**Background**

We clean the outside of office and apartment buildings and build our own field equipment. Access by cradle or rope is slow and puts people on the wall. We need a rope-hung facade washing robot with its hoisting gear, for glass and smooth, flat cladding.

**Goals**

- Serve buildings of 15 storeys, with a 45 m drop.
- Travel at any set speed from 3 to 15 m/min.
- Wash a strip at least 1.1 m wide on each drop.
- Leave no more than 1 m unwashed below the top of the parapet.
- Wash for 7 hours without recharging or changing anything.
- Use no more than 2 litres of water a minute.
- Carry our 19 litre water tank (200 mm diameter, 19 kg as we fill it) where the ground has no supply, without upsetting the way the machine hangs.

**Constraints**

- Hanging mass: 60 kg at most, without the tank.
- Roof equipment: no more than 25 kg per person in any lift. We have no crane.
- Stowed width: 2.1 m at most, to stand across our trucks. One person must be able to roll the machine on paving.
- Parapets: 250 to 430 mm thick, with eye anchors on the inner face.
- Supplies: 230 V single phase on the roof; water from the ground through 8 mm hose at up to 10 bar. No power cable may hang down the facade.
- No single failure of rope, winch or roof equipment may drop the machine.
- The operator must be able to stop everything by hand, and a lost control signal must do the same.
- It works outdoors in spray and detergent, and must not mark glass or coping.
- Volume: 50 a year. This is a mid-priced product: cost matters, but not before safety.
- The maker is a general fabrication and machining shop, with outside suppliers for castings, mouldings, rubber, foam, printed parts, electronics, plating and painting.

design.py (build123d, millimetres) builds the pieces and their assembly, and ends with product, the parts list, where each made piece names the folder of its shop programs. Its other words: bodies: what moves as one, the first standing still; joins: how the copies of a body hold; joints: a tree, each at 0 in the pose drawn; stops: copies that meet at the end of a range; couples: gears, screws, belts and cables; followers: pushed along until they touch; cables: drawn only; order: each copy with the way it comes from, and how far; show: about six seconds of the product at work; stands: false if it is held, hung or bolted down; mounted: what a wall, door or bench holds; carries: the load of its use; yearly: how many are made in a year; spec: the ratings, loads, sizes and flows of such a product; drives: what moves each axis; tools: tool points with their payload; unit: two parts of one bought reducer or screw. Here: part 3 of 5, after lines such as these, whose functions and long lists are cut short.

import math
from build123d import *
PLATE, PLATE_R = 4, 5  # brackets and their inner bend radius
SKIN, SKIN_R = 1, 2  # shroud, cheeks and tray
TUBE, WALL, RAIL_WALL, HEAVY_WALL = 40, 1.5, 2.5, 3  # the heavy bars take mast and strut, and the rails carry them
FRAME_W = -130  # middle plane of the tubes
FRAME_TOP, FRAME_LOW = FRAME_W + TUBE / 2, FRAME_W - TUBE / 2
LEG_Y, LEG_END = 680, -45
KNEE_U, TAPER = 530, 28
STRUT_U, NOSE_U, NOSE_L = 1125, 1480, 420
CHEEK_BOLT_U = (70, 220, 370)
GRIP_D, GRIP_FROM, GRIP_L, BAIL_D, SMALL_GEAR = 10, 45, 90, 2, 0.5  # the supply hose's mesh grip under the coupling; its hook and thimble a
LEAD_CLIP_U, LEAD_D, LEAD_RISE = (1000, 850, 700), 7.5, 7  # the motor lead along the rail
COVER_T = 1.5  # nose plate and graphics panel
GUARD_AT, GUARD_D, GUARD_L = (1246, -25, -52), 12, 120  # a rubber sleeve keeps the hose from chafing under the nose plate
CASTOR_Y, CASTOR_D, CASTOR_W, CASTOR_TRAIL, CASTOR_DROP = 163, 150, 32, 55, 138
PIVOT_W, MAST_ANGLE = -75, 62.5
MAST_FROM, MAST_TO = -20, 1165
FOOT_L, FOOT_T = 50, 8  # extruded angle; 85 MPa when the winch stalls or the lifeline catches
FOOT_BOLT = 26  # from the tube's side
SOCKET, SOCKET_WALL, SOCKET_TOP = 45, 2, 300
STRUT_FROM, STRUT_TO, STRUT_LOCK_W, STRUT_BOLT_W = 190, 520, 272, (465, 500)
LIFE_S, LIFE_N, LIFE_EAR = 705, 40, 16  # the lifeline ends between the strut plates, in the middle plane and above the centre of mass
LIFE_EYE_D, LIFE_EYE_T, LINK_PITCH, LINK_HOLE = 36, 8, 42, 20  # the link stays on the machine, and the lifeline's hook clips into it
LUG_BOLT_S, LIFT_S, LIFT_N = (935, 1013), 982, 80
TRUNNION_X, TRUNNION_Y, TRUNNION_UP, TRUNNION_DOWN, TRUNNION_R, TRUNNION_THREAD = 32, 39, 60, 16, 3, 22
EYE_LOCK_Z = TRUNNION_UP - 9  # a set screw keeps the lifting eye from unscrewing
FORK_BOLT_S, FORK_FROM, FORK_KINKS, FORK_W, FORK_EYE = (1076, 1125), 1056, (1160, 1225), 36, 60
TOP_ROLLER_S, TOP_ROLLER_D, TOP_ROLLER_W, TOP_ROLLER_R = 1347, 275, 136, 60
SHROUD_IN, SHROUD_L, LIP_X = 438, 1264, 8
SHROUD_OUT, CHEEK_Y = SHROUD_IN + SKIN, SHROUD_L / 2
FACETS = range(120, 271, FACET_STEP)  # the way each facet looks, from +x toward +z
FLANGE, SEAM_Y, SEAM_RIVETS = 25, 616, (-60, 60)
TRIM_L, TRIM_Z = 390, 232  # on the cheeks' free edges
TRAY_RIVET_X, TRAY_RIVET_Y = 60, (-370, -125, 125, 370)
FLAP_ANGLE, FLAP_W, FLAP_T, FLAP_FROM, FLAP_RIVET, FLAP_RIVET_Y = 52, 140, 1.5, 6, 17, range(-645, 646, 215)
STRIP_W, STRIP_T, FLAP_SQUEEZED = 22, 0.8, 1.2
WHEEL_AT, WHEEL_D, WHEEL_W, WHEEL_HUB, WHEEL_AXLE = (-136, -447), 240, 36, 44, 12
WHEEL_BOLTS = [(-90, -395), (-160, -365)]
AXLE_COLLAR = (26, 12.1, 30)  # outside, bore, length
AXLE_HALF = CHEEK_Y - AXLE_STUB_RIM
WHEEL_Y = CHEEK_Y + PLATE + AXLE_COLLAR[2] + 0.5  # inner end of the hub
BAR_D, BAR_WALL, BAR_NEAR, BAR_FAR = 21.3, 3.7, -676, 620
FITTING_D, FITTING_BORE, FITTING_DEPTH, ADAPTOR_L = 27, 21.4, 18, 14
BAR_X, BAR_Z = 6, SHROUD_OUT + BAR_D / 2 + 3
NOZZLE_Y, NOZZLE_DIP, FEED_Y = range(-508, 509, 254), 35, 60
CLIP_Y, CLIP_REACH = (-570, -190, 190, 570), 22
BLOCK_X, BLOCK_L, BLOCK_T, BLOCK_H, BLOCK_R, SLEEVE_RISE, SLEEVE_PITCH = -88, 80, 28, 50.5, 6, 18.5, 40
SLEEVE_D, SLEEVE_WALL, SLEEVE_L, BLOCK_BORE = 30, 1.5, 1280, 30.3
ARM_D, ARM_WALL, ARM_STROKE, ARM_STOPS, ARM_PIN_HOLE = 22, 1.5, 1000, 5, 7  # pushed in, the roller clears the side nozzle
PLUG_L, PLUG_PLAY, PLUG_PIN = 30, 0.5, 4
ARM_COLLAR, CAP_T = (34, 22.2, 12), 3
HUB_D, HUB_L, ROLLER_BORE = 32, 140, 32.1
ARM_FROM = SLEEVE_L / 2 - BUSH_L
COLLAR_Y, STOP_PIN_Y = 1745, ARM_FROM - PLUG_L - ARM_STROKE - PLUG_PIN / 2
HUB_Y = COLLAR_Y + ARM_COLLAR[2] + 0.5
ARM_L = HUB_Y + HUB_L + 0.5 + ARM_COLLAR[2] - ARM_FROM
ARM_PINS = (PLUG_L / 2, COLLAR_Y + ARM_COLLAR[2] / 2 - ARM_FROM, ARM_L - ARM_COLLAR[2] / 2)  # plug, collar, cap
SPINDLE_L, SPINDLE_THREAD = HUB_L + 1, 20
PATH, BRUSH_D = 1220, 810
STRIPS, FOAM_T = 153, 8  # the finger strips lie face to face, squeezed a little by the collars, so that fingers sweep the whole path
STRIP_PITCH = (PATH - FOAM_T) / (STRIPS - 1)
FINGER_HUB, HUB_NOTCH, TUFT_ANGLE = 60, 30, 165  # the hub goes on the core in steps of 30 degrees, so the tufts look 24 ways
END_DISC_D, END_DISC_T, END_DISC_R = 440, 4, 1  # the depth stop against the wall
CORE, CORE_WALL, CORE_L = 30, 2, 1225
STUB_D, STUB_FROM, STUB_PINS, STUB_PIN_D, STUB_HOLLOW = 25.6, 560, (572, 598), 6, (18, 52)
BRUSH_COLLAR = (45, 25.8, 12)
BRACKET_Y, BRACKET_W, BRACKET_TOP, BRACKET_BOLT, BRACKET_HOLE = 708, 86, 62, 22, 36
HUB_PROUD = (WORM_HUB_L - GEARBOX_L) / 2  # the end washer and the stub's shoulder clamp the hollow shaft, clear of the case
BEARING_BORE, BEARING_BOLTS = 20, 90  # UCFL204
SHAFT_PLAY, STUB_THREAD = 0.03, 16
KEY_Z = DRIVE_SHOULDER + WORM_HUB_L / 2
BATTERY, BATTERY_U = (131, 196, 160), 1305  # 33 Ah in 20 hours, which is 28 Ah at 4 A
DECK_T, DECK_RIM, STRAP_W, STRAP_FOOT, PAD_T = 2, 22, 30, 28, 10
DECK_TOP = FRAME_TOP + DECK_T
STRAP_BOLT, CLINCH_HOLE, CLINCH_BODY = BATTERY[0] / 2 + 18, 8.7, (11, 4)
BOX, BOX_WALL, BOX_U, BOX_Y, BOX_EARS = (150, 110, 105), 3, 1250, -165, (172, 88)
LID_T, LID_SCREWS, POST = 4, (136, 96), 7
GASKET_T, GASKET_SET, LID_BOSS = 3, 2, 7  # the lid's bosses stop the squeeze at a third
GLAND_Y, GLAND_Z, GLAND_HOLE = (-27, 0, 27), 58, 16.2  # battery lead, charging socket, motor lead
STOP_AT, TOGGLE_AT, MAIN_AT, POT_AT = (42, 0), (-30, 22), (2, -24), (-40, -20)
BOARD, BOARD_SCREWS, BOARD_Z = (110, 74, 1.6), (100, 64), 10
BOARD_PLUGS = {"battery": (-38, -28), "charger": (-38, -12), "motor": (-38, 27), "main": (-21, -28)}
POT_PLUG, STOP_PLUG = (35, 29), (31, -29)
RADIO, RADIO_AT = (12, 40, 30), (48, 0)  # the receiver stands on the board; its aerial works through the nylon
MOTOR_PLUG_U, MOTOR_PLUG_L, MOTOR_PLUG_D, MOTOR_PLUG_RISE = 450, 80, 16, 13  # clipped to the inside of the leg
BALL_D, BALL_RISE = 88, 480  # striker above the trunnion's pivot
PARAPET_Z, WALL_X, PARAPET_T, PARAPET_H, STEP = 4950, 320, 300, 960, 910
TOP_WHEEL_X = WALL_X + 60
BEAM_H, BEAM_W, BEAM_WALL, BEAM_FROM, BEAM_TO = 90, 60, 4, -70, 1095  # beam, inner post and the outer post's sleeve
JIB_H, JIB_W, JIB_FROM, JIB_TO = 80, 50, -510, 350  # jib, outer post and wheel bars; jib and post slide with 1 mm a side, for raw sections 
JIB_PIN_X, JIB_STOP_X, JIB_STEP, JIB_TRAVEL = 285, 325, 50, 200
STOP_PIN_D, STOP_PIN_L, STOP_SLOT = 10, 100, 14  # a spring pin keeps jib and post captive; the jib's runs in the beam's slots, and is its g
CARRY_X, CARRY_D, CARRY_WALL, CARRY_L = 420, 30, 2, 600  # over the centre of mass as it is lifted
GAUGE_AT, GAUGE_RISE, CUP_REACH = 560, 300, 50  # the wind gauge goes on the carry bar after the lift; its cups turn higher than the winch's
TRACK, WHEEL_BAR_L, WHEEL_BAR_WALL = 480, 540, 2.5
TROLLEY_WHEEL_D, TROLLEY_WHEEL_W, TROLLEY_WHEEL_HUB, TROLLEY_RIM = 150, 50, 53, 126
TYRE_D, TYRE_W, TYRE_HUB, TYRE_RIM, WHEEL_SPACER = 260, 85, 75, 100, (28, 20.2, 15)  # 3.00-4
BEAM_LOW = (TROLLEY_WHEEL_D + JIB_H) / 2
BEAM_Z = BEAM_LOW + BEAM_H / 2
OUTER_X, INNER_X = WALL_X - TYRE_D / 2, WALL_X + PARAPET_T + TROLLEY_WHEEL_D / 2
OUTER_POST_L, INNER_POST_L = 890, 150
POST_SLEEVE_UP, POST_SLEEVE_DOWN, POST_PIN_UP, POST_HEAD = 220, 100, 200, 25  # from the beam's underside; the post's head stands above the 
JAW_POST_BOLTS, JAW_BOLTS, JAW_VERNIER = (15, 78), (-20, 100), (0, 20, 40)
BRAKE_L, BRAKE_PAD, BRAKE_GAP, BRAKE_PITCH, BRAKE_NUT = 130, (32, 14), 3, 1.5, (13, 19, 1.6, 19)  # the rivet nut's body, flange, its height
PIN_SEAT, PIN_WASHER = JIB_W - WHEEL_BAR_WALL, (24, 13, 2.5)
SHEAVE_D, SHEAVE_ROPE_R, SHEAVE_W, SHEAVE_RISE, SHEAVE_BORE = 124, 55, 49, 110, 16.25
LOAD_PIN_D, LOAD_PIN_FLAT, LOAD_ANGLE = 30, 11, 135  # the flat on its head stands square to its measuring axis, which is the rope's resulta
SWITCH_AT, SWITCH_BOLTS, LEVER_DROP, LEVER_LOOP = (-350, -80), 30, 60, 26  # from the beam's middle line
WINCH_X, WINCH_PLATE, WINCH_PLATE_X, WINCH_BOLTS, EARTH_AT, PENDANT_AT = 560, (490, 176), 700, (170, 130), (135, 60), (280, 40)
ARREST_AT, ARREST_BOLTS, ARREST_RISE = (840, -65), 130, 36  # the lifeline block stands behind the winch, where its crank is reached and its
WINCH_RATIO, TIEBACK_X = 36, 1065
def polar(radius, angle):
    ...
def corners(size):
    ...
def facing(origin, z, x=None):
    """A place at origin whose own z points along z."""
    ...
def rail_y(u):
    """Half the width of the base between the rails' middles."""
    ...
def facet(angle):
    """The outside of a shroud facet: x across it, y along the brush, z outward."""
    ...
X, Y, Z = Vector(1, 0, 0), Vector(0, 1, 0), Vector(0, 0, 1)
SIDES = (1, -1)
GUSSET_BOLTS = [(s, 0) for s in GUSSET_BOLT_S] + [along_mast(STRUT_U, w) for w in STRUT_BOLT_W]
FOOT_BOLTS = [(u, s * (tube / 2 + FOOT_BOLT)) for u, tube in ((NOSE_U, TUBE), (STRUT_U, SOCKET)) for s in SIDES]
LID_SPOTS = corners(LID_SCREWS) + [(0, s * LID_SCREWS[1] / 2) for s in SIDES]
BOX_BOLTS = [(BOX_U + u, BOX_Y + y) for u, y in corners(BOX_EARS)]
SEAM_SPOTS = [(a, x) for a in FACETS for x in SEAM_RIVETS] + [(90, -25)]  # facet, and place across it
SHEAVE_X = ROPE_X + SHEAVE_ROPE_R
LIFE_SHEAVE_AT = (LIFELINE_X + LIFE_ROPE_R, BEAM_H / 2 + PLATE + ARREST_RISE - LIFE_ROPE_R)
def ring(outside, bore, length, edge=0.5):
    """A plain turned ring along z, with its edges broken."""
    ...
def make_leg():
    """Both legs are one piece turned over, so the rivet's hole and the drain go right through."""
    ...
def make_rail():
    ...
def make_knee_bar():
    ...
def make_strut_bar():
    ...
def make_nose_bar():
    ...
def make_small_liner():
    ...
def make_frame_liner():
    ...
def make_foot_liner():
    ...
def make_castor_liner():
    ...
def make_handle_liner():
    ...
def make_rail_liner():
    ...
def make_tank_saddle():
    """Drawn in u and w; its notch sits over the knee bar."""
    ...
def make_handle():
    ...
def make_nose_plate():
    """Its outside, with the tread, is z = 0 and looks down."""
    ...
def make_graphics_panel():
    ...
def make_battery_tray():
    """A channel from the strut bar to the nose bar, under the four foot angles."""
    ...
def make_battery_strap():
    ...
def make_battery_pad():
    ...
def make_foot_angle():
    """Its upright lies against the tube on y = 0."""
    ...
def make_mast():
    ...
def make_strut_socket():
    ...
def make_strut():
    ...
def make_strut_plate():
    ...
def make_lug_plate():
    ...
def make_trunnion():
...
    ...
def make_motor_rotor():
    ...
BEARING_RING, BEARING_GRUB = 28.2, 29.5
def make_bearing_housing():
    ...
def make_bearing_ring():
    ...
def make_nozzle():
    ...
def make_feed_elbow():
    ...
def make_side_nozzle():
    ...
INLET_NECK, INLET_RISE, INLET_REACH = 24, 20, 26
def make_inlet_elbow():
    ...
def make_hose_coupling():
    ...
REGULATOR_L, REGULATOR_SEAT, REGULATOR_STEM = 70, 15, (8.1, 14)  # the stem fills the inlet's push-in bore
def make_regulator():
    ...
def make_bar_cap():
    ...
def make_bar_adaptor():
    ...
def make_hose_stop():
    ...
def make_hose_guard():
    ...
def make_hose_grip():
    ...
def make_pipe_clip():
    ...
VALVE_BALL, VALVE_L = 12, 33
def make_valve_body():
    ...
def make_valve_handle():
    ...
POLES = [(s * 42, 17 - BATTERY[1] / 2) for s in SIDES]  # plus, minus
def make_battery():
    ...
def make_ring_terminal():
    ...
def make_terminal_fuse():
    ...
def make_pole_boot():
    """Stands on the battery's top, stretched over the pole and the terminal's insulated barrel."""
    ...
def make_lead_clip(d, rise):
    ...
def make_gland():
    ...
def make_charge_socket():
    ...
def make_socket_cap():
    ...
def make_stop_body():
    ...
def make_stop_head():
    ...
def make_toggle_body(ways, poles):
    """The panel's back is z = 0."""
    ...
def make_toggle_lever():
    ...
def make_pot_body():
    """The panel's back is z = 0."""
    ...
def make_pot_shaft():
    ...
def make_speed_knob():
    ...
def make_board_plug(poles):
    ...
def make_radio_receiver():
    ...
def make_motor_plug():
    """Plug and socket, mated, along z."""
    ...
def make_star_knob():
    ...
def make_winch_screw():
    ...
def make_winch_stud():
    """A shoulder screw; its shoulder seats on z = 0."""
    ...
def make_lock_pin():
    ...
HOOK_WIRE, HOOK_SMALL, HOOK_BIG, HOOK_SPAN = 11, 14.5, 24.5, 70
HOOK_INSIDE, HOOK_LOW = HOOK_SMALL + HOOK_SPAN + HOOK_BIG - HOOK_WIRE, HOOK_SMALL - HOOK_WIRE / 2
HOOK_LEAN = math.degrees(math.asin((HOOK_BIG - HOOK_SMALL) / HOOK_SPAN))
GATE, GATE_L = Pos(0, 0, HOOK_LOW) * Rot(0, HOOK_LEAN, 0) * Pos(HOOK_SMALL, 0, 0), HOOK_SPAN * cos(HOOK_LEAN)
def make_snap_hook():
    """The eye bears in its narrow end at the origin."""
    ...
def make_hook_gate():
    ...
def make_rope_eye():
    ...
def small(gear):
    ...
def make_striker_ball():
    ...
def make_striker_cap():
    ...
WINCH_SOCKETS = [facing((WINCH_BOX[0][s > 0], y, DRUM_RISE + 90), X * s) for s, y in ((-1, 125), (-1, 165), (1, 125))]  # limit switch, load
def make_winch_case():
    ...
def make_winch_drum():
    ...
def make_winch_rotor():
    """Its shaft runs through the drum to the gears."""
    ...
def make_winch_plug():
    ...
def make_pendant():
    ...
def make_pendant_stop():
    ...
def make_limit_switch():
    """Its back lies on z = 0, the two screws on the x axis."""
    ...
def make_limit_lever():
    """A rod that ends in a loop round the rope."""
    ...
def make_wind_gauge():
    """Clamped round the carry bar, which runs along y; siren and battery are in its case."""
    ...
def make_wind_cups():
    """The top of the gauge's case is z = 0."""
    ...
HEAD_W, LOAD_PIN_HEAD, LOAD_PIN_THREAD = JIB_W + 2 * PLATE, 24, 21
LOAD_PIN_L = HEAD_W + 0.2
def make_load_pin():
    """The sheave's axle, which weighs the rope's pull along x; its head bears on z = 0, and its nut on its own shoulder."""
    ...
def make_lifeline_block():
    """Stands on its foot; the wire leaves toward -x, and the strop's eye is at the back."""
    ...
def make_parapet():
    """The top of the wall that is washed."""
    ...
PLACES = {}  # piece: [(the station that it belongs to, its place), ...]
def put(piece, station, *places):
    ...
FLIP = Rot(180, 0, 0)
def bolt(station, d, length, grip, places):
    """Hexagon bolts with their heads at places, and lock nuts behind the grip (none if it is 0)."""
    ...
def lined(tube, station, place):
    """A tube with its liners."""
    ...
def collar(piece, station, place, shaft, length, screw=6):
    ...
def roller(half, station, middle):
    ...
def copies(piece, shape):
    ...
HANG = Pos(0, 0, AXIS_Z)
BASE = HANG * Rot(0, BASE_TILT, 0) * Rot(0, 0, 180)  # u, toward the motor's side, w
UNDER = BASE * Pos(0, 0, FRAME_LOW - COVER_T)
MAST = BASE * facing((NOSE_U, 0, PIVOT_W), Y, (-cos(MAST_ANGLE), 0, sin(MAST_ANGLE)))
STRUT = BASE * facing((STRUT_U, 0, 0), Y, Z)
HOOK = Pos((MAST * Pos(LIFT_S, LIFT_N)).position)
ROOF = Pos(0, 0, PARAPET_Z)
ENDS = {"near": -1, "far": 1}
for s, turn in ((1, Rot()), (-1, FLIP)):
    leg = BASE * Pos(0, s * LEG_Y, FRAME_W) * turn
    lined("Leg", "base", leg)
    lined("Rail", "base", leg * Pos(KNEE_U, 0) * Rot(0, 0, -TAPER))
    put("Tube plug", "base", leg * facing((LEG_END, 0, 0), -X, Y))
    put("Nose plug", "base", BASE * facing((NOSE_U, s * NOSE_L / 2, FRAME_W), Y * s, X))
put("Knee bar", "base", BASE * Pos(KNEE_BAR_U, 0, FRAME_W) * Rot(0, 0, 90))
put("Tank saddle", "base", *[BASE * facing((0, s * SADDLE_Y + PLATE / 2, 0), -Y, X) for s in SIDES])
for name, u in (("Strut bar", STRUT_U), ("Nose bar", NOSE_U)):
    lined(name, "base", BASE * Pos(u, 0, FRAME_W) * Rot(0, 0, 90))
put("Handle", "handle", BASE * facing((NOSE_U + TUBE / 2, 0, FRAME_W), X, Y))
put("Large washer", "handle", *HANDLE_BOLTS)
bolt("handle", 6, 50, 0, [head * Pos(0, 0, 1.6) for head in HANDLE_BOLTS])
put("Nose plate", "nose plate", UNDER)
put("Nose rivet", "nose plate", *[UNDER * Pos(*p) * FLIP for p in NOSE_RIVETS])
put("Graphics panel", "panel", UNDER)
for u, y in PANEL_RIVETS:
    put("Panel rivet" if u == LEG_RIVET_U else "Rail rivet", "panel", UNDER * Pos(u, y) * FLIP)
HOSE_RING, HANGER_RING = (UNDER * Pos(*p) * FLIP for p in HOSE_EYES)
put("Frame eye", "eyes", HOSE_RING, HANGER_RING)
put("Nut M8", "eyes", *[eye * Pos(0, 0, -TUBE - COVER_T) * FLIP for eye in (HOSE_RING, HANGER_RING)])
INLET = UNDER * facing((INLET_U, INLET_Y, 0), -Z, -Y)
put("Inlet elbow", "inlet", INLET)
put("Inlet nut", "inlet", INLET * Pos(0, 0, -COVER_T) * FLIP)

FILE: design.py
REGULATOR = INLET * Pos(0, 0, -INLET_NECK - REGULATOR_L / 2) * FLIP  # plugged into the inlet
put("Regulator", "inlet", REGULATOR)
HOSE_WAY = Vector(*polar(1, -79)).rotate(Axis.X, 90)  # the hose hangs toward its reel on the ground
COUPLING = facing((HOSE_RING * Pos(0, 0, 18)).position + Vector(66, 55, -285), HOSE_WAY)
HOSE_STOP = HOSE_RING * facing((0, -3.5, 18), -Y)  # a pull on the tail ends at the eye, not at the elbow
put("Hose coupling", "hose", COUPLING)
put("Hose stop", "hose", HOSE_STOP)
GUARD = UNDER * facing(GUARD_AT, -Y) * Pos(0, 0, -GUARD_L / 2)
put("Hose guard", "hose", GUARD)
HOSE_SNAP = Pos((HANGER_RING * Pos(0, 0, 18.1)).position) * FLIP * Pos(0, 0, 10) * Rot(0, 0, 90)  # the supply hose hangs here by its grip, and the tail and coupling hang slack
BAIL_END, GRIP = HOSE_SNAP * Pos(0, 0, HOOK_INSIDE * SMALL_GEAR) * Rot(0, 0, -90), COUPLING * Pos(0, 0, GRIP_FROM)
put("Hose hook", "hose", HOSE_SNAP)
put("Hose hook gate", "hose", HOSE_SNAP)
put("Grip eye", "hose", BAIL_END)
put("Hose grip", "hose", GRIP)
CASTORS = {end: UNDER * Pos(NOSE_U, -s * CASTOR_Y) for end, s in ENDS.items()}
for end, place in CASTORS.items():
    put("Castor stem", f"{end} castor stem", place)
    put("Nut M12", "castors", place * Pos(0, 0, COVER_T + TUBE))
    put("Castor fork", f"{end} castor", place)
    put("Castor pedal", f"{end} castor", place)
    put("Castor wheel", f"{end} castor wheel", place * CASTOR_AXLE)
    put("Castor tyre", f"{end} castor wheel", place * CASTOR_AXLE)

# Mast, strut, lifting lug and top roller
put("Battery tray", "feet", BASE * Pos(BATTERY_U, 0, FRAME_TOP))
put("Foot angle", "feet", *[BASE * Pos(u, y, DECK_TOP) * Rot(0, 0, 0 if y > 0 else 180) * Pos(0, -FOOT_BOLT) for u, y in FOOT_BOLTS])
bolt("feet", 8, 65, COVER_T + TUBE + DECK_T + FOOT_T, [UNDER * Pos(*p) * FLIP for p in FOOT_BOLTS])
CHEEKS, OVER_PLATES = (TUBE / 2, -TUBE / 2 - PLATE), TUBE + 2 * PLATE
lined("Mast", "mast", MAST)
put("Tube plug", "mast", MAST * facing((MAST_TO, 0, 0), X, Y))
bolt("mast", 8, 70, TUBE + 2 * FOOT_T, [MAST * Pos(0, 0, TUBE / 2 + FOOT_T)])
put("Strut socket", "socket", STRUT * Pos(PIVOT_W, 0))
bolt("socket", 8, 80, SOCKET + 2 * FOOT_T, [STRUT * Pos(PIVOT_W, 0, SOCKET / 2 + FOOT_T)])
lined("Strut", "strut", STRUT * Pos(STRUT_FROM, 0))
bolt("strut", 8, 55, 0, [STRUT * facing((STRUT_LOCK_W, SOCKET / 2, 0), Y)])
put("Star knob", "strut", STRUT * facing((STRUT_LOCK_W, -SOCKET / 2, 0), -Y))
put("Strut plate", "strut plates", *[MAST * Pos(0, 0, z) for z in CHEEKS])
bolt("strut plates", 6, 60, OVER_PLATES, [MAST * Pos(s, n, OVER_PLATES / 2) for s, n in GUSSET_BOLTS])
put("Lug plate", "lug", *[MAST * Pos(0, 0, z) for z in CHEEKS])
bolt("lug", 8, 60, OVER_PLATES, [MAST * Pos(s, 0, OVER_PLATES / 2) for s in LUG_BOLT_S])
put("Pivot sleeve", "pivot", MAST * Pos(LIFT_S, LIFT_N, -TUBE / 2))
bolt("pivot", 10, 65, OVER_PLATES, [MAST * Pos(LIFT_S, LIFT_N, OVER_PLATES / 2)])
LIFE_END = Pos((MAST * Pos(LIFE_S, LIFE_N)).position)
put("Pivot sleeve", "arrest", MAST * Pos(LIFE_S, LIFE_N, -TUBE / 2))
LINK_BEARS = LINK_PITCH + LINK_HOLE / 2 - HOOK_LOW + math.sqrt(HOOK_LOW ** 2 - (LIFE_EYE_T / 2) ** 2)
LIFE_SNAP = LIFE_END * Pos(0, 0, LINK_BEARS) * Rot(0, 0, 90)
LIFE_THIMBLE = LIFE_SNAP * Pos(0, 0, HOOK_INSIDE) * Rot(0, 0, -90)
put("Lifeline link", "arrest", LIFE_END * facing((0, LIFE_EYE_T / 2, 0), -Y, X))
put("Lifeline hook", "arrest", LIFE_SNAP)
put("Lifeline gate", "arrest", LIFE_SNAP)
put("Lifeline eye", "arrest", LIFE_THIMBLE)
put("Eye spacer", "arrest", *[LIFE_END * facing((0, s * (LIFE_EYE_T / 2 + 0.1), 0), Y * s) for s in SIDES])
bolt("arrest", 10, 65, OVER_PLATES, [MAST * Pos(LIFE_S, LIFE_N, OVER_PLATES / 2)])
TOP_AXLE = MAST * Pos(TOP_ROLLER_S, 0)
put("Fork blade", "fork", *[TOP_AXLE * turn * Pos(0, 0, TUBE / 2) for turn in (Rot(), FLIP)])
bolt("fork", 6, 60, OVER_PLATES, [MAST * Pos(s, 0, OVER_PLATES / 2) for s in FORK_BOLT_S])
put("Roller spindle", "spindle", TOP_AXLE * Pos(0, 0, -SPINDLE_L / 2))
put("Spindle washer", "spindle", *[TOP_AXLE * turn * Pos(0, 0, SPINDLE_L / 2 + PLATE) for turn in (Rot(), FLIP)])
bolt("spindle", 8, 20, 0, [TOP_AXLE * turn * Pos(0, 0, SPINDLE_L / 2 + PLATE + 2) for turn in (Rot(), FLIP)])
roller("Top roller half", "top roller", TOP_AXLE)

# Hook
EYE_BEARS = TRUNNION_UP + 35.1
put("Trunnion", "hook", HOOK)
put("Lifting eye", "hook", HOOK * Pos(0, 0, TRUNNION_UP))
put("Set screw M6x10", "hook", HOOK * facing((15, 0, EYE_LOCK_Z), X))
SNAP = HOOK * Pos(0, 0, EYE_BEARS) * Rot(0, 0, 90)
put("Snap hook", "hook", SNAP)
put("Hook gate", "hook", SNAP)
ROPE_END = HOOK * Pos(0, 0, EYE_BEARS + HOOK_INSIDE)
put("Rope eye", "hook", ROPE_END)
put("Striker ball", "hook", HOOK * Pos(0, 0, BALL_RISE))
put("Striker cap", "hook", HOOK * Pos(0, 0, BALL_RISE + BALL_D / 2 - 10))

# Shroud, drip tray, flap and spray bar
OUTWARD = {end: HANG * facing((0, 0, 0), Y * s, X * -s) for end, s in ENDS.items()}  # z along the brush, y up
SIDE = OUTWARD["near"]  # x and y as in the side view
put("Shroud", "shroud", HANG)
put("Near cheek", "shroud", SIDE * Pos(0, 0, CHEEK_Y))
put("Far cheek", "shroud", SIDE * Pos(0, 0, -CHEEK_Y))
put("Seam rivet", "shroud", *[HANG * facet(a) * Pos(x, s * SEAM_Y) for a, x in SEAM_SPOTS for s in SIDES if (a, -x) != (FACETS[-1], TRAY_RIVET_X)])
EDGE_TOP, EDGE_FOOT = Vector(LIP_X, SHROUD_IN - SKIN - SKIN_R), Vector(shroud_corners(SHROUD_IN - SKIN - SKIN_R)[-1])
FREE_EDGE = SIDE * facing((EDGE_TOP + EDGE_FOOT) / 2, Z, (EDGE_TOP - EDGE_FOOT).cross(Z))
put("Edge trim", "shroud", *[FREE_EDGE * Pos(0, along, across) for along, across in corners((2 * TRIM_Z, SHROUD_L - SKIN))])
TRAY = HANG * Pos(0, 0, -SHROUD_OUT - SKIN)
put("Drip tray", "tray", TRAY)
put("Seam rivet", "tray", *[TRAY * Pos(TRAY_RIVET_X, y) * FLIP for y in TRAY_RIVET_Y])
put("Cover rivet", "tray", *[TRAY * Pos(TRAY_RIVET_X, s * SEAM_Y) * FLIP for s in SIDES])
put("Splash flap", "flap", TRAY * LIP * Pos(0, 0, -FLAP_T))
put("Clamp strip", "flap", TRAY * LIP * Pos(0, 0, -FLAP_SQUEEZED - STRIP_T))
put("Cover rivet", "flap", *[TRAY * LIP * Pos(FLAP_RIVET, y, -FLAP_SQUEEZED - STRIP_T) * FLIP for y in FLAP_RIVET_Y])
for s in SIDES:
    put("Cheek spacer", "cheek bolts", *[BASE * facing((u, s * CHEEK_Y, FRAME_W), Y * s, Z) for u in CHEEK_BOLT_U])
    heads = [BASE * facing((u, s * (CHEEK_Y - SKIN), FRAME_W), Y * -s) for u in CHEEK_BOLT_U]
    put("Large washer", "cheek bolts", *heads)
    bolt("cheek bolts", 6, 80, LEG_Y + TUBE / 2 - CHEEK_Y + SKIN + 1.6, [head * Pos(0, 0, 1.6) for head in heads])
BAR = HANG * Pos(BAR_X, 0, BAR_Z)
VALVE, FEED = BAR * facing((0, BAR_NEAR - ADAPTOR_L, 0), -Y, X), BAR * facing((0, FEED_Y, BAR_D / 2), Z, -X)
OUTLETS = [BAR * facing((0, y, 0), NOZZLE_WAY, Y) for y in NOZZLE_Y]
put("Spray bar", "spray", BAR)
put("Bar adaptor", "spray", BAR * facing((0, BAR_NEAR, 0), -Y))
put("Nozzle", "spray", *[outlet * Pos(0, 0, BAR_D / 2) for outlet in OUTLETS])
put("Feed elbow", "spray", FEED)
put("Bar cap", "spray", BAR * facing((0, BAR_FAR, 0), Y))
put("Valve body", "spray", VALVE)
put("Valve handle", "side valve", VALVE)
put("Side nozzle", "spray", VALVE * Pos(0, 0, VALVE_L))
put("Pipe clip", "spray", *[BAR * Pos(0, y) for y in CLIP_Y])
bolt("spray", 6, 12, 2 + SKIN, [HANG * Pos(BAR_X - CLIP_REACH, y, SHROUD_OUT + 2) for y in CLIP_Y])

# Transport wheels, and the side rollers on their arms
WHEELS = {end: HANG * facing((WHEEL_AT[0], 0, WHEEL_AT[1]), Y * s, -Z) for end, s in ENDS.items()}
ARMS = {end: Pos(BLOCK_X + s * SLEEVE_PITCH / 2, 0, SHROUD_OUT + SLEEVE_RISE) * OUTWARD[end] for end, s in ENDS.items()}
PLUNGERS = {end: arm * facing((0, BLOCK_H - SLEEVE_RISE, SEAM_Y), Y) for end, arm in ARMS.items()}
put("Wheel axle", "axle", WHEELS["far"])
put("Wheel bracket", "near bracket", SIDE * Pos(0, 0, CHEEK_Y))
put("Wheel bracket", "far bracket", SIDE * Pos(0, 0, -CHEEK_Y - PLATE))

for end, s in ENDS.items():
    wheel, arm = WHEELS[end], ARMS[end]
    heads = [HANG * facing((x, s * (CHEEK_Y + PLATE), z), Y * s) for x, z in WHEEL_BOLTS]
    bolt("axle", 6, 16, PLATE + SKIN + 1.6, heads)
    put("Large washer", "axle", *[head * Pos(0, 0, -PLATE - SKIN) * FLIP for head in heads])
    put("Axle stub", "axle", wheel * Pos(0, 0, AXLE_HALF))
    collar("Axle collar", "axle", wheel * Pos(0, 0, CHEEK_Y + PLATE), WHEEL_AXLE, AXLE_COLLAR[2])
    put("Wheel centre", f"{end} wheel", wheel * Pos(0, 0, WHEEL_Y) * Rot(0, 0, 12 + 12 * s))
    put("Wheel tyre", f"{end} wheel", wheel * Pos(0, 0, WHEEL_Y))
    put("Axle cap", "axle", wheel * Pos(0, 0, WHEEL_Y + WHEEL_HUB + 0.5))
    put("Sleeve block", "blocks", HANG * Pos(BLOCK_X, s * SEAM_Y, SHROUD_OUT) * Rot(0, 0, 90 + 90 * s))
    bolt("blocks", 6, 65, BLOCK_H + 2 * SKIN, [HANG * Pos(BLOCK_X, s * SEAM_Y, SHROUD_OUT + BLOCK_H)])
    put("Sleeve", f"{end} sleeve", arm)
    put("Sleeve cap", f"{end} sleeve", arm * Pos(0, 0, -SLEEVE_L / 2) * FLIP)
    put("Guide bush", f"{end} sleeve", arm * Pos(0, 0, SLEEVE_L / 2))
    put("Sleeve screw", "sleeves", arm * facing((0, SLEEVE_D / 2 + 10, -SEAM_Y), Y))
    put("Plunger body", f"{end} sleeve", PLUNGERS[end])
    put("Plunger knob", f"{end} pin", PLUNGERS[end])
    put("Arm", f"{end} arm", arm * Pos(0, 0, ARM_FROM))
    put("Slide plug", f"{end} arm", arm * Pos(0, 0, ARM_FROM))
    put("Plug pin", f"{end} arm", arm * facing((0, -ARM_D / 2, ARM_FROM + PLUG_L / 2), Y))
    put("Arm collar", f"{end} arm", arm * Pos(0, 0, COLLAR_Y))
    put("Arm cap", f"{end} arm end", arm * Pos(0, 0, ARM_FROM + ARM_L - ARM_COLLAR[2]))
    for station, y in (("sleeve", STOP_PIN_Y), ("arm", ARM_FROM + ARM_PINS[1]), ("arm end", ARM_FROM + ARM_PINS[2])):
        put("Cross pin", f"{end} {station}", arm * facing((0, -SLEEVE_D / 2, y), Y))
    roller("Side roller half", f"{end} roller", arm * Pos(0, 0, HUB_Y + HUB_L / 2))

# Brush and its drive
put("Brush core", "brush", HANG * facing((0, 0, 0), X, Y))
# Each strip goes on a quarter turn after the last, and every fourth a notch further.
put("Finger strip", "brush", *[SIDE * Pos(0, 0, k * STRIP_PITCH - PATH / 2) * Rot(0, 0, 90 * k + HUB_NOTCH * (k // 4)) for k in range(STRIPS)])
for end, piece in (("near", "Drive stub"), ("far", "Idle stub")):
    put(piece, "brush", OUTWARD[end] * Pos(0, 0, STUB_FROM))
    put("Stub pin", "brush", *[OUTWARD[end] * facing((0, -CORE / 2, y), Y) for y in STUB_PINS])
    put("Spacer disc", f"{end} brush end", OUTWARD[end] * Pos(0, 0, PATH / 2))
    collar("Brush collar", f"{end} brush end", OUTWARD[end] * Pos(0, 0, PATH / 2 + END_DISC_T), STUB_D, BRUSH_COLLAR[2], 10)
DRIVE, IDLE = BASE * facing((0, BRACKET_Y, 0), -Y, X), BASE * facing((0, -BRACKET_Y, 0), Y, -X)
SHAFT_END = OUTWARD["near"] * Pos(0, 0, BRACKET_Y + HUB_PROUD)
put("Key", "brush", OUTWARD["near"] * facing((0, KEY_FLOOR, STUB_FROM + KEY_Z), Y, Z))
put("Worm wheel", "brush", SHAFT_END * Pos(0, 0, -HUB_PROUD) * Rot(0, 180, 0))
put("End washer", "shaft end", SHAFT_END)
bolt("shaft end", 6, 16, 0, [SHAFT_END * Pos(0, 0, 2)])
put("Gearbox case", "gearbox", DRIVE)
put("Motor stator", "gearbox", DRIVE)
put("Motor rotor", "rotor", DRIVE)
put("Motor bracket", "gearbox", DRIVE)
bolt("gearbox", 6, 12, 0, [DRIVE * Pos(x, y, -PLATE) * FLIP for x, y in GEARBOX_BOLTS])
put("Bearing housing", "bearing", IDLE)
put("Bearing bracket", "bearing", IDLE)
collar("Bearing ring", "bearing ring", IDLE, BEARING_BORE - SHAFT_PLAY, 2 * BEARING_GRUB)
bolt("bearing", 10, 30, PLATE + 12, [IDLE * Pos(0, s * BEARING_BOLTS / 2, -PLATE) * FLIP for s in SIDES])
bolt("brackets", 8, 55, TUBE + PLATE, [BASE * Pos(a * BRACKET_BOLT, b * LEG_Y, FRAME_LOW) * FLIP for a in SIDES for b in SIDES])

# Battery and control box
DECK, CONTROL = BASE * Pos(BATTERY_U, 0, DECK_TOP), BASE * Pos(BOX_U, BOX_Y, FRAME_LOW)
PLUS, MINUS = (DECK * Pos(x, y, BATTERY[2] + 2) * Rot(0, 0, -90) for x, y in POLES)
LEAD_CLIPS = [BASE * Pos(u, rail_y(u), FRAME_W) * Rot(0, 0, -TAPER) * facing((0, -TUBE / 2, 0), -Y, -X) for u in LEAD_CLIP_U]
MOTOR_PLUG = BASE * facing((MOTOR_PLUG_U, LEG_Y - TUBE / 2 - MOTOR_PLUG_RISE, FRAME_TOP - 10), -X, Y)
put("Lead clip", "lead", *LEAD_CLIPS)
put("Motor plug", "lead", MOTOR_PLUG)
put("Plug clip", "lead", MOTOR_PLUG * facing((MOTOR_PLUG_RISE, 0, -MOTOR_PLUG_L / 3), -X, Z))
put("Battery", "battery", DECK)
put("Battery pad", "battery", DECK * Pos(0, 0, BATTERY[2]))
put("Battery strap", "battery", DECK)
put("Clinch nut", "battery", *[DECK * Pos(s * STRAP_BOLT, 0, -DECK_T) * FLIP for s in SIDES])
bolt("battery", 6, 12, 0, [DECK * Pos(s * STRAP_BOLT, 0, DECK_T) for s in SIDES])
put("Terminal fuse", "poles", PLUS)
put("Ring terminal", "poles", MINUS)
bolt("poles", 5, 10, 0, [pole * Pos(0, 0, 1) for pole in (PLUS, MINUS)])
put("Plus boot", "poles", PLUS * Pos(0, 0, -2))
put("Minus boot", "poles", MINUS * Pos(0, 0, -2))
LID = CONTROL * Pos(0, 0, BOX[2] + GASKET_SET)
STOP, TOGGLE, MAIN, POT = LID * Pos(*STOP_AT, LID_T), LID * Pos(*TOGGLE_AT), LID * Pos(*MAIN_AT), LID * Pos(*POT_AT)
PCB = CONTROL * Pos(0, 0, BOARD_Z + BOARD[2])
PORTS = [CONTROL * facing((-BOX[0] / 2, y, GLAND_Z), -X, Y) for y in GLAND_Y]
put("Control box", "box", CONTROL)
bolt("box", 5, 12, COVER_T + BOX_WALL, [UNDER * Pos(*p) * FLIP for p in BOX_BOLTS])
put("Board insert", "box", *[CONTROL * Pos(x, y, BOARD_Z) for x, y in corners(BOARD_SCREWS)])
put("Lid insert", "box", *[CONTROL * Pos(x, y, BOX[2]) for x, y in LID_SPOTS])
put("Speed board", "box", CONTROL * Pos(0, 0, BOARD_Z))
put("Board plug", "box", *[PCB * Pos(*p) for p in BOARD_PLUGS.values()])
put("Pot plug", "box", PCB * Pos(*POT_PLUG))
put("Stop plug", "box", PCB * Pos(*STOP_PLUG))
put("Radio receiver", "box", PCB * Pos(*RADIO_AT))
put("Board screw", "box", *[PCB * Pos(*p) for p in corners(BOARD_SCREWS)])
put("Gland", "box", PORTS[0], PORTS[2])
put("Charge socket", "box", PORTS[1])
put("Socket cap", "box", PORTS[1])
put("Gland nut", "box", *[port * Pos(0, 0, -BOX_WALL) * FLIP * Rot(0, 0, 30) for port in PORTS])
put("Lid gasket", "box", CONTROL * Pos(0, 0, BOX[2]))
put("Control lid", "box", LID)
put("Lid screw", "box", *[LID * Pos(x, y, LID_T) for x, y in LID_SPOTS])
put("Stop body", "box", STOP)
put("Stop head", "stop button", STOP)
put("Stop nut", "box", STOP * Pos(0, 0, -LID_T) * FLIP)
put("Toggle body", "box", TOGGLE)
put("Toggle lever", "reversing switch", TOGGLE)
put("Main switch", "box", MAIN)
put("Main lever", "main switch", MAIN)
put("Toggle nut", "box", TOGGLE * Pos(0, 0, LID_T), MAIN * Pos(0, 0, LID_T))
put("Pot body", "box", POT)
put("Pot shaft", "speed knob", POT)
put("Speed knob", "speed knob", POT)
put("Pot nut", "box", POT * Pos(0, 0, LID_T))

# Roof trolley
WHEEL_BARS = {"top": ROOF * facing((TOP_WHEEL_X - (PIN_RUN + JIB_W) / 2, 0, TROLLEY_WHEEL_D / 2), X, Y),
              "rear": ROOF * facing((INNER_X - (BEAM_H + JIB_W) / 2, 0, TROLLEY_WHEEL_D / 2), -X, Y),  # a second row on top, which goes with the inner post
              "inner": ROOF * facing((INNER_X, 0, BEAM_LOW - INNER_POST_L - JIB_W / 2), -Z, Y),
              "outer": ROOF * facing((OUTER_X, 0, BEAM_LOW - OUTER_POST_L - JIB_W / 2), -Z, Y)}
HEAD = ROOF * facing((0, 0, BEAM_Z), -Y, X)
RUNNERS = {}  # each trolley wheel: its middle, and its pin
put("Parapet", "roof", ROOF)
lined("Beam", "trolley", ROOF * Pos(0, 0, BEAM_Z))
OUTER_POST = ROOF * facing((OUTER_X, BEAM_W + PLATE, BEAM_LOW), X, -Z)
LOCK_PINS = {"jib": HEAD * Pos(JIB_PIN_X, 0, BEAM_W / 2), "post": OUTER_POST * facing((-POST_PIN_UP, BEAM_W / 2, 0), Y, Z)}
put("Knee plate", "trolley", HEAD * Pos(OUTER_X, -BEAM_H / 2, -BEAM_W / 2 - PLATE))
put("Post sleeve", "trolley", OUTER_POST)
put("Outer post", "post", OUTER_POST)
put("Stop pin", "post", OUTER_POST * Pos(POST_STOP, 0, -STOP_PIN_L / 2))
for slide, place in LOCK_PINS.items():
    put("Lock pin", f"{slide} pin", place)
CARRY = HEAD * Pos(CARRY_X, (BEAM_H + CARRY_D) / 2, -CARRY_L / 2)
put("Carry bar", "trolley", CARRY)
put("Carry cap", "trolley", CARRY * FLIP, CARRY * Pos(0, 0, CARRY_L))
GAUGE = CARRY * facing((0, 0, GAUGE_AT), Y, X)
CUPS = GAUGE * Pos(0, 0, GAUGE_RISE)
put("Wind gauge", "trolley", GAUGE)
put("Wind cups", "wind cups", CUPS)
put("Inner post", "trolley", ROOF * facing((INNER_X, 0, BEAM_LOW), X, -Z))
put("Jaw plate", "trolley", *[HEAD * Pos(INNER_X, -BEAM_H / 2, z) for z in (BEAM_W / 2, -BEAM_W / 2 - PLATE)])
JAW_SPOTS = [(x, 0) for x in JAW_BOLTS] + [(0, -BEAM_H / 2 - z) for z in JAW_POST_BOLTS]
bolt("jaw", 10, 90, BEAM_W + 2 * PLATE, [HEAD * Pos(INNER_X + x, z, BEAM_W / 2 + PLATE) for x, z in JAW_SPOTS])
lined("Jib", "jib", ROOF * Pos(0, 0, BEAM_Z))
put("Stop pin", "jib", HEAD * Pos(JIB_STOP_X, 0, -STOP_PIN_L / 2))
for face, bar in WHEEL_BARS.items():
    carrier = "post" if face == "outer" else "trolley"
    put("Wheel bar", carrier, bar)
    for end, s in ENDS.items():
        seat, station = bar * Pos(s * TRACK / 2, 0, JIB_W / 2), f"{end} {face} runner"
        kind, pin, middle = "Trolley", "Wheel pin", PIN_RUN / 2
        if face == "outer":
            kind, pin, middle = "Outer", "Outer pin", (OUTER_PIN_RUN + WHEEL_SPACER[2]) / 2
            put("Wheel spacer", carrier, seat)
        wheel = seat * Pos(0, 0, middle)
        put(pin, carrier, seat)
        put("Pin washer", carrier, seat * Pos(0, 0, -JIB_W) * FLIP)
        put("Nut M12", carrier, seat * Pos(0, 0, -JIB_W - PIN_WASHER[2]) * FLIP)
        put(f"{kind} wheel", station, wheel)
        put(f"{kind} tyre", station, wheel)
        RUNNERS[station] = wheel, f"{pin}-{len(PLACES[pin])}"
BRAKE = ROOF * facing((WALL_X + PARAPET_T + BRAKE_GAP, 0, BEAM_LOW - INNER_POST_L - JIB_W / 2), -X)  # screwed against the parapet, it parks the trolley
put("Brake nut", "trolley", BRAKE * Pos(0, 0, BRAKE_GAP - (TROLLEY_WHEEL_D - JIB_H) / 2))
put("Brake screw", "brake", BRAKE)
put("Brake pad", "brake", BRAKE)
SHEAVE, SWITCH = HEAD * Pos(SHEAVE_X, SHEAVE_RISE), HEAD * Pos(*SWITCH_AT, HEAD_W / 2)
put("Head plate", "near head", HEAD * Pos(0, 0, JIB_W / 2))
put("Head plate", "far head", HEAD * Pos(0, 0, -HEAD_W / 2))
put("Head sleeve", "head", *[HEAD * Pos(x, z, -JIB_W / 2) for x, z in HEAD_BOLTS[2:]])
bolt("head", 10, 75, HEAD_W, [HEAD * Pos(x, z, HEAD_W / 2) for x, z in HEAD_BOLTS])
LOAD_PIN, LIFE_SHEAVE = SHEAVE * Pos(0, 0, HEAD_W / 2) * Rot(0, 0, LOAD_ANGLE), HEAD * Pos(*LIFE_SHEAVE_AT)
put("Load pin", "head", LOAD_PIN)
put("Pin washer", "head", LOAD_PIN * Pos(0, 0, -LOAD_PIN_L) * FLIP)
put("Nut M12", "head", LOAD_PIN * Pos(0, 0, -LOAD_PIN_L - PIN_WASHER[2]) * FLIP)
put("Lock plate", "lock plate", HEAD * LOCK_PLATE_AT * Pos(0, 0, HEAD_W / 2))
bolt("lock plate", 6, 20, 2 * PLATE, [HEAD * Pos(p + Z * (HEAD_W / 2 + PLATE)) for p in LOCK_PLATE_SCREWS])
put("Sheave", "sheave", SHEAVE * Pos(0, 0, -SHEAVE_W / 2))
put("Lifeline sheave", "lifeline sheave", LIFE_SHEAVE * Pos(0, 0, -SHEAVE_W / 2))
put("Limit switch", "switch", SWITCH)
put("Limit lever", "limit lever", SWITCH)
bolt("switch", 5, 45, 30 + PLATE, [SWITCH * Pos(s * SWITCH_BOLTS / 2, 0, 30) for s in SIDES])
WINCH_DECK = ROOF * Pos(0, 0, BEAM_Z + BEAM_H / 2 + PLATE)
WINCH, LIFELINE = WINCH_DECK * Pos(WINCH_X, 0), WINCH_DECK * Pos(*ARREST_AT)
PENDANT = WINCH * Pos(*PENDANT_AT) * Rot(0, 0, 90)
put("Winch plate", "trolley", WINCH_DECK * Pos(0, 0, -PLATE))
put("Winch case", "winch", WINCH)
put("Winch rotor", "winch rotor", WINCH)
put("Winch drum", "drum", WINCH)
put("Winch stud", "winch", *[WINCH_DECK * Pos(*p) * FLIP for p in WINCH_STUDS])
put("Winch screw", "winch", *[WINCH_DECK * Pos(*p, -PLATE) * FLIP for p in WINCH_SCREWS])
put("Sensor plug", "winch", *[WINCH * socket for socket in WINCH_SOCKETS[:2]])
put("Earth plug", "winch", WINCH * WINCH_SOCKETS[2])
put("Lifeline block", "lifeline", LIFELINE)
bolt("lifeline", 8, 16, 0, [WINCH_DECK * Pos(*p, -PLATE) * FLIP for p in ARREST_SCREWS])
put("Pendant", "winch", PENDANT)
put("Pendant stop", "winch", PENDANT * Pos(0, -62, 48))
EARTH, TIEBACK = WINCH * Pos(*EARTH_AT) * Rot(0, 0, 90), HEAD * Pos(TIEBACK_X, 0, BEAM_W / 2)
put("Earth lock washer", "earth", EARTH)
put("Ring terminal", "earth", EARTH * Pos(0, 0, 0.6))
bolt("earth", 5, 16, 1.6 + PLATE, [EARTH * Pos(0, 0, 1.6)])
put("Tieback eye", "tieback", TIEBACK)
put("Pin washer", "tieback", TIEBACK * Pos(0, 0, -BEAM_W) * FLIP)
put("Nut M12", "tieback", TIEBACK * Pos(0, 0, -BEAM_W - PIN_WASHER[2]) * FLIP)

if __name__ == "__main__":
    assembly = Compound(children=[
        *copies("Leg", make_leg()),  # Leg
        *copies("Rail", make_rail()),  # Rail
        *copies("Tube plug", make_tube_plug(WALL)),  # Tube plug
        *copies("Nose plug", make_tube_plug(HEAVY_WALL)),  # Nose plug
        *copies("Knee bar", make_knee_bar()),  # Knee bar
        *copies("Strut bar", make_strut_bar()),  # Strut bar
        *copies("Nose bar", make_nose_bar()),  # Nose bar
        *copies("Frame liner", make_frame_liner()),  # Frame liner
        *copies("Foot liner", make_foot_liner()),  # Foot liner
        *copies("Tank saddle", make_tank_saddle()),  # Tank saddle
        *copies("Castor liner", make_castor_liner()),  # Castor liner
        *copies("Handle liner", make_handle_liner()),  # Handle liner
        *copies("Rail liner", make_rail_liner()),  # Rail liner
        *copies("Small liner", make_small_liner()),  # Small liner
        *copies("Handle", make_handle()),  # Handle
        *copies("Large washer", ring(18, 6.4, 1.6, 0)),  # Large washer
        *copies("Nose plate", make_nose_plate()),  # Nose plate
        *copies("Cover rivet", make_rivet(COVER_T + WALL)),  # Cover rivet
        *copies("Graphics panel", make_graphics_panel()),  # Graphics panel
        *copies("Panel rivet", make_rivet(COVER_T + WALL, 12)),  # Panel rivet
        *copies("Rail rivet", make_rivet(COVER_T + RAIL_WALL, 12)),  # Rail rivet
        *copies("Nose rivet", make_rivet(COVER_T + RAIL_WALL)),  # Nose rivet
        *copies("Frame eye", make_eye_bolt(8, 52)),  # Frame eye
        *copies("Inlet elbow", make_inlet_elbow()),  # Inlet elbow
        *copies("Inlet nut", make_panel_nut(14, 19, 4)),  # Inlet nut
        *copies("Regulator", make_regulator()),  # Regulator
        *copies("Hose coupling", make_hose_coupling()),  # Hose coupling
        *copies("Hose stop", make_hose_stop()),  # Hose stop
        *copies("Hose guard", make_hose_guard()),  # Hose guard
        *copies("Hose grip", make_hose_grip()),  # Hose grip
        *copies("Grip eye", small(make_rope_eye())),  # Grip eye
        *copies("Hose hook", small(make_snap_hook())),  # Hose hook
        *copies("Hose hook gate", small(make_hook_gate())),  # Hose hook gate
        *copies("Castor stem", make_castor_stem()),  # Castor stem
        *copies("Castor fork", make_castor_fork()),  # Castor fork
        *copies("Castor pedal", make_castor_pedal()),  # Castor pedal
        *copies("Castor wheel", make_castor_wheel()),  # Castor wheel
        *copies("Castor tyre", make_castor_tyre()),  # Castor tyre
        *copies("Battery tray", make_battery_tray()),  # Battery tray
        *copies("Foot angle", make_foot_angle()),  # Foot angle
        *copies("Mast", make_mast()),  # Mast
        *copies("Strut socket", make_strut_socket()),  # Strut socket
        *copies("Strut", make_strut()),  # Strut
        *copies("Star knob", make_star_knob()),  # Star knob
        *copies("Strut plate", make_strut_plate()),  # Strut plate
        *copies("Lug plate", make_lug_plate()),  # Lug plate
        *copies("Pivot sleeve", make_pivot_sleeve()),  # Pivot sleeve
        *copies("Fork blade", make_fork_blade()),  # Fork blade
        *copies("Roller spindle", make_roller_spindle()),  # Roller spindle
        *copies("Spindle washer", ring(24, 8.4, 2, 0)),  # Spindle washer
        *copies("Roller hub", make_roller_hub()),  # Roller hub
        *copies("Top roller half", make_top_roller_half()),  # Top roller half
        *copies("Trunnion", make_trunnion()),  # Trunnion
        *copies("Lifting eye", make_eye_bolt(10, 17)),  # Lifting eye
        *copies("Snap hook", make_snap_hook()),  # Snap hook
        *copies("Hook gate", make_hook_gate()),  # Hook gate
        *copies("Rope eye", make_rope_eye()),  # Rope eye
        *copies("Lifeline link", make_lifeline_link()),  # Lifeline link
        *copies("Lifeline hook", make_snap_hook()),  # Lifeline hook
        *copies("Lifeline gate", make_hook_gate()),  # Lifeline gate
        *copies("Lifeline eye", make_rope_eye()),  # Lifeline eye
        *copies("Eye spacer", make_eye_spacer()),  # Eye spacer
        *copies("Striker ball", make_striker_ball()),  # Striker ball
        *copies("Striker cap", make_striker_cap()),  # Striker cap
        *copies("Shroud", make_shroud()),  # Shroud
        *copies("Near cheek", make_near_cheek()),  # Near cheek
        *copies("Far cheek", make_far_cheek()),  # Far cheek
        *copies("Seam rivet", make_rivet(2 * SKIN)),  # Seam rivet
        *copies("Edge trim", make_edge_trim()),  # Edge trim
        *copies("Drip tray", make_drip_tray()),  # Drip tray
        *copies("Splash flap", make_splash_flap()),  # Splash flap
        *copies("Clamp strip", make_clamp_strip()),  # Clamp strip
        *copies("Cheek spacer", make_cheek_spacer()),  # Cheek spacer
        *copies("Spray bar", make_spray_bar()),  # Spray bar
        *copies("Bar adaptor", make_bar_adaptor()),  # Bar adaptor
        *copies("Nozzle", make_nozzle()),  # Nozzle
        *copies("Feed elbow", make_feed_elbow()),  # Feed elbow
        *copies("Bar cap", make_bar_cap()),  # Bar cap
        *copies("Valve body", make_valve_body()),  # Valve body
        *copies("Valve handle", make_valve_handle()),  # Valve handle
        *copies("Side nozzle", make_side_nozzle()),  # Side nozzle
        *copies("Pipe clip", make_pipe_clip()),  # Pipe clip
        *copies("Wheel axle", make_wheel_axle()),  # Wheel axle
        *copies("Axle stub", make_axle_stub()),  # Axle stub
        *copies("Wheel bracket", make_wheel_bracket()),  # Wheel bracket
        *copies("Axle collar", make_axle_collar()),  # Axle collar
        *copies("Wheel centre", make_wheel_centre()),  # Wheel centre
        *copies("Wheel tyre", make_wheel_tyre()),  # Wheel tyre
        *copies("Axle cap", make_axle_cap()),  # Axle cap
        *copies("Sleeve block", make_sleeve_block()),  # Sleeve block
        *copies("Sleeve", make_sleeve()),  # Sleeve
        *copies("Guide bush", make_guide_bush()),  # Guide bush
        *copies("Sleeve cap", make_tube_cap(SLEEVE_D, SLEEVE_WALL)),  # Sleeve cap
        *copies("Sleeve screw", make_set_screw(10)),  # Sleeve screw
        *copies("Plunger body", make_plunger_body()),  # Plunger body
        *copies("Plunger knob", make_plunger_knob()),  # Plunger knob
        *copies("Arm", make_arm()),  # Arm
        *copies("Slide plug", make_slide_plug()),  # Slide plug
        *copies("Plug pin", make_spring_pin(PLUG_PIN, ARM_D)),  # Plug pin
        *copies("Arm collar", make_arm_collar()),  # Arm collar
        *copies("Arm cap", make_arm_cap()),  # Arm cap
        *copies("Cross pin", make_spring_pin(PLUG_PIN, SLEEVE_D)),  # Cross pin
        *copies("Side roller half", make_side_roller_half()),  # Side roller half
        *copies("Brush core", make_brush_core()),  # Brush core
        *copies("Finger strip", make_finger_strip()),  # Finger strip
        *copies("Drive stub", make_drive_stub()),  # Drive stub

        *copies("Stub pin", make_spring_pin(STUB_PIN_D, CORE)),  # Stub pin
        *copies("Spacer disc", make_spacer_disc()),  # Spacer disc
        *copies("Brush collar", make_brush_collar()),  # Brush collar
        *copies("Idle stub", make_idle_stub()),  # Idle stub
        *copies("Key", make_key()),  # Key
        *copies("Worm wheel", make_worm_wheel()),  # Worm wheel
        *copies("End washer", ring(24, 6.4, 2, 0)),  # End washer
        *copies("Gearbox case", make_gearbox_case()),  # Gearbox case
        *copies("Motor stator", make_motor_stator()),  # Motor stator
        *copies("Motor rotor", make_motor_rotor()),  # Motor rotor
        *copies("Motor bracket", make_motor_bracket()),  # Motor bracket
        *copies("Bearing housing", make_bearing_housing()),  # Bearing housing
        *copies("Bearing bracket", make_bearing_bracket()),  # Bearing bracket
        *copies("Bearing ring", make_bearing_ring()),  # Bearing ring
        *copies("Lead clip", make_lead_clip(LEAD_D, LEAD_RISE)),  # Lead clip
        *copies("Plug clip", make_lead_clip(MOTOR_PLUG_D, MOTOR_PLUG_RISE)),  # Plug clip
        *copies("Battery", make_battery()),  # Battery
        *copies("Battery pad", make_battery_pad()),  # Battery pad
        *copies("Battery strap", make_battery_strap()),  # Battery strap
        *copies("Clinch nut", make_clinch_nut()),  # Clinch nut
        *copies("Terminal fuse", make_terminal_fuse()),  # Terminal fuse
        *copies("Ring terminal", make_ring_terminal()),  # Ring terminal
        *copies("Plus boot", make_pole_boot()),  # Plus boot
        *copies("Minus boot", make_pole_boot()),  # Minus boot
        *copies("Control box", make_control_box()),  # Control box
        *copies("Board insert", make_insert(3, 4)),  # Board insert
        *copies("Lid insert", make_insert(4, 6)),  # Lid insert
        *copies("Speed board", make_speed_board()),  # Speed board
        *copies("Board plug", make_board_plug(2)),  # Board plug
        *copies("Pot plug", make_board_plug(3)),  # Pot plug
        *copies("Stop plug", make_board_plug(4)),  # Stop plug
        *copies("Radio receiver", make_radio_receiver()),  # Radio receiver
        *copies("Motor plug", make_motor_plug()),  # Motor plug
        *copies("Board screw", make_pan_screw(3, 6)),  # Board screw
        *copies("Gland", make_gland()),  # Gland
        *copies("Charge socket", make_charge_socket()),  # Charge socket
        *copies("Socket cap", make_socket_cap()),  # Socket cap
        *copies("Gland nut", make_panel_nut(16, 22, 5)),  # Gland nut
        *copies("Lid gasket", make_lid_gasket()),  # Lid gasket
        *copies("Control lid", make_control_lid()),  # Control lid
        *copies("Lid screw", make_pan_screw(4, 12)),  # Lid screw
        *copies("Stop body", make_stop_body()),  # Stop body
        *copies("Stop head", make_stop_head()),  # Stop head
        *copies("Stop nut", make_panel_nut(22, 27, 6)),  # Stop nut
        *copies("Main switch", make_toggle_body(2, 1)),  # Main switch
        *copies("Main lever", make_toggle_lever()),  # Main lever
        *copies("Toggle body", make_toggle_body(3, 2)),  # Toggle body
        *copies("Toggle lever", make_toggle_lever()),  # Toggle lever
        *copies("Toggle nut", make_panel_nut(12, 15, 3)),  # Toggle nut
        *copies("Pot body", make_pot_body()),  # Pot body
        *copies("Pot shaft", make_pot_shaft()),  # Pot shaft
        *copies("Speed knob", make_speed_knob()),  # Speed knob
        *copies("Pot nut", make_panel_nut(7, 10, 2)),  # Pot nut
        *copies("Parapet", make_parapet()),  # Parapet
        *copies("Beam", make_beam()),  # Beam
        *copies("Outer post", make_outer_post()),  # Outer post
        *copies("Inner post", make_inner_post()),  # Inner post
        *copies("Wheel bar", make_wheel_bar()),  # Wheel bar
        *copies("Jib", make_jib()),  # Jib
        *copies("Post sleeve", make_post_sleeve()),  # Post sleeve
        *copies("Stop pin", make_spring_pin(STOP_PIN_D, STOP_PIN_L)),  # Stop pin
        *copies("Lock pin", make_lock_pin()),  # Lock pin
        *copies("Carry bar", make_carry_bar()),  # Carry bar
        *copies("Carry cap", make_tube_cap(CARRY_D, CARRY_WALL)),  # Carry cap
        *copies("Wind gauge", make_wind_gauge()),  # Wind gauge
        *copies("Wind cups", make_wind_cups()),  # Wind cups
        *copies("Knee plate", make_knee_plate()),  # Knee plate
        *copies("Jaw plate", make_jaw_plate()),  # Jaw plate
        *copies("Outer pin", make_outer_pin()),  # Outer pin
        *copies("Wheel spacer", make_wheel_spacer()),  # Wheel spacer
        *copies("Wheel pin", make_wheel_pin()),  # Wheel pin
        *copies("Trolley wheel", make_trolley_wheel()),  # Trolley wheel
        *copies("Trolley tyre", make_trolley_tyre()),  # Trolley tyre
        *copies("Brake nut", make_brake_nut()),  # Brake nut
        *copies("Brake screw", make_brake_screw()),  # Brake screw
        *copies("Brake pad", make_brake_pad()),  # Brake pad
        *copies("Load pin", make_load_pin()),  # Load pin
        *copies("Lock plate", make_lock_plate()),  # Lock plate
        *copies("Pin washer", ring(*PIN_WASHER, 0)),  # Pin washer
        *copies("Outer tyre", make_outer_tyre()),  # Outer tyre
        *copies("Outer wheel", make_outer_wheel()),  # Outer wheel
        *copies("Beam liner", make_beam_liner()),  # Beam liner
        *copies("Tieback liner", make_tieback_liner()),  # Tieback liner
        *copies("Head plate", make_head_plate()),  # Head plate
        *copies("Head sleeve", make_head_sleeve()),  # Head sleeve
        *copies("Sheave", make_sheave()),  # Sheave
        *copies("Lifeline sheave", make_lifeline_sheave()),  # Lifeline sheave
        *copies("Lifeline block", make_lifeline_block()),  # Lifeline block
        *copies("Limit switch", make_limit_switch()),  # Limit switch
        *copies("Limit lever", make_limit_lever()),  # Limit lever
        *copies("Winch plate", make_winch_plate()),  # Winch plate
        *copies("Winch case", make_winch_case()),  # Winch case
        *copies("Winch rotor", make_winch_rotor()),  # Winch rotor
        *copies("Winch drum", make_winch_drum()),  # Winch drum
        *copies("Winch stud", make_winch_stud()),  # Winch stud
        *copies("Winch screw", make_winch_screw()),  # Winch screw
        *copies("Sensor plug", make_winch_plug()),  # Sensor plug
        *copies("Earth plug", make_winch_plug()),  # Earth plug
        *copies("Pendant", make_pendant()),  # Pendant
        *copies("Pendant stop", make_pendant_stop()),  # Pendant stop
        *copies("Earth lock washer", ring(10, 5.3, 0.6, 0)),  # Earth lock washer
        *copies("Tieback eye", make_eye_bolt(12, 80)),  # Tieback eye
        *copies("Bolt M5x10", make_bolt(5, 10)),  # Bolt M5x10
        *copies("Bolt M5x12", make_bolt(5, 12)),  # Bolt M5x12
        *copies("Bolt M5x16", make_bolt(5, 16)),  # Bolt M5x16
        *copies("Bolt M5x45", make_bolt(5, 45)),  # Bolt M5x45
        *copies("Bolt M6x12", make_bolt(6, 12)),  # Bolt M6x12
        *copies("Bolt M6x16", make_bolt(6, 16)),  # Bolt M6x16
        *copies("Bolt M6x20", make_bolt(6, 20)),  # Bolt M6x20
        *copies("Bolt M6x50", make_bolt(6, 50)),  # Bolt M6x50
        *copies("Bolt M6x60", make_bolt(6, 60)),  # Bolt M6x60
        *copies("Bolt M6x65", make_bolt(6, 65)),  # Bolt M6x65
        *copies("Bolt M6x80", make_bolt(6, 80)),  # Bolt M6x80
        *copies("Bolt M8x16", make_bolt(8, 16)),  # Bolt M8x16
        *copies("Bolt M8x20", make_bolt(8, 20)),  # Bolt M8x20
        *copies("Bolt M8x55", make_bolt(8, 55)),  # Bolt M8x55
        *copies("Bolt M8x60", make_bolt(8, 60)),  # Bolt M8x60
        *copies("Bolt M8x65", make_bolt(8, 65)),  # Bolt M8x65
        *copies("Bolt M8x70", make_bolt(8, 70)),  # Bolt M8x70
        *copies("Bolt M8x80", make_bolt(8, 80)),  # Bolt M8x80
        *copies("Bolt M10x30", make_bolt(10, 30)),  # Bolt M10x30
        *copies("Bolt M10x65", make_bolt(10, 65)),  # Bolt M10x65
        *copies("Bolt M10x75", make_bolt(10, 75)),  # Bolt M10x75
        *copies("Bolt M10x90", make_bolt(10, 90)),  # Bolt M10x90
        *copies("Nut M5", make_nut(5)),  # Nut M5
        *copies("Nut M6", make_nut(6)),  # Nut M6
        *copies("Nut M8", make_nut(8)),  # Nut M8
        *copies("Nut M10", make_nut(10)),  # Nut M10
        *copies("Nut M12", make_nut(12)),  # Nut M12
        *copies("Set screw M6x6", make_set_screw(6)),  # Set screw M6x6
        *copies("Set screw M6x10", make_set_screw(10)),  # Set screw M6x10
    ])


# ---------------------------------------------------------------- product

def named(piece=None, station=None):
    """The copies of a piece, of a station, or of a piece at a station."""
    return [f"{name}-{k + 1}" for name, places in PLACES.items() if piece in (None, name) for k, (at, _) in enumerate(places) if station in (None, at)]


def one(piece, station):
    return named(piece, station)[0]


def point(place, *local):
    return [round(v, 3) for v in (place * Pos(*local)).position]


def way(place, local=Z):
    return [round(v, 6) for v in (place * Pos(local)).position - place.position]


def fit(piece, station=None, side=Z, travel=70):
    """Steps that bring copies in from their own side; those that come the same way share a step."""
    steps = {}
    for k, (at, place) in enumerate(PLACES[piece]):
        if station in (None, at):
            steps.setdefault(tuple(way(place, side)), []).append(f"{piece}-{k + 1}")
    return [{"put": names, "from": list(source), "travel": travel} for source, names in steps.items()]


def bolted(station, reach=20):
    """The bolts of a station, then their nuts."""
    bolts = [step for piece in PLACES if piece.startswith("Bolt") for step in fit(piece, station, travel=int(piece.split("x")[1]) + 5)]
    return bolts + [step for piece in PLACES if piece.startswith("Nut") for step in fit(piece, station, travel=reach)]


def bring(names, source, travel=100):
    return {"put": names, "from": list(source), "travel": travel}


def aside(group, first, *steps):
    return {"group": group, "steps": [{"put": first}, *steps]}


def clip_in(eye, end, snap=SNAP, gate="Hook gate-1", size=1):
    """An eye goes in at a snap hook's open gate and swings round to its narrow (-1) or wide (1) end."""
    return {"put": [eye], "turn": {"at": point(snap, 0, 0, size * (HOOK_LOW + HOOK_SPAN * (end > 0))), "axis": way(snap, Y), "angle": 90 * end + HOOK_LEAN},
            "path": [way(snap * GATE, Z * (-end * size * GATE_L / 2)), way(snap * GATE, X * 60)], "aside": {gate: way(snap, Y * 40)}}


def made(material, finish, *pieces, **more):
    return {piece: {"folder": piece.lower().replace(" ", "_"), "material": material, "finish": finish, **more} for piece in pieces}


def bought(name, material, finish, grams, *threads, **more):
    return {"bought": name, "material": material, "finish": finish, "grams": grams, **({"threads": list(threads)} if threads else {}), **more}


def thread(male, d, pitch, z0, z1, place=Location()):
    return {"male": male, "d": d, "pitch": pitch, "from": point(place, 0, 0, z0), "to": point(place, 0, 0, z1)}


def joint(name, kind, on, place, axis=Z, **more):
    return {"name": name, "type": kind, "on": on, "moves": name, "at": point(place), "axis": way(place, axis), **more}


def cable(d, finish, *stops):
    """Each stop is a body, a place, a point in that place and the way that the cable runs there."""
    return {"d": d, "finish": finish, "through": [[body, point(place, *at), way(place, Vector(run).normalized())] for body, place, at, run in stops]}


def lead(d, finish, *stops):
    return cable(d, finish, *[("frame", *stop) for stop in stops])
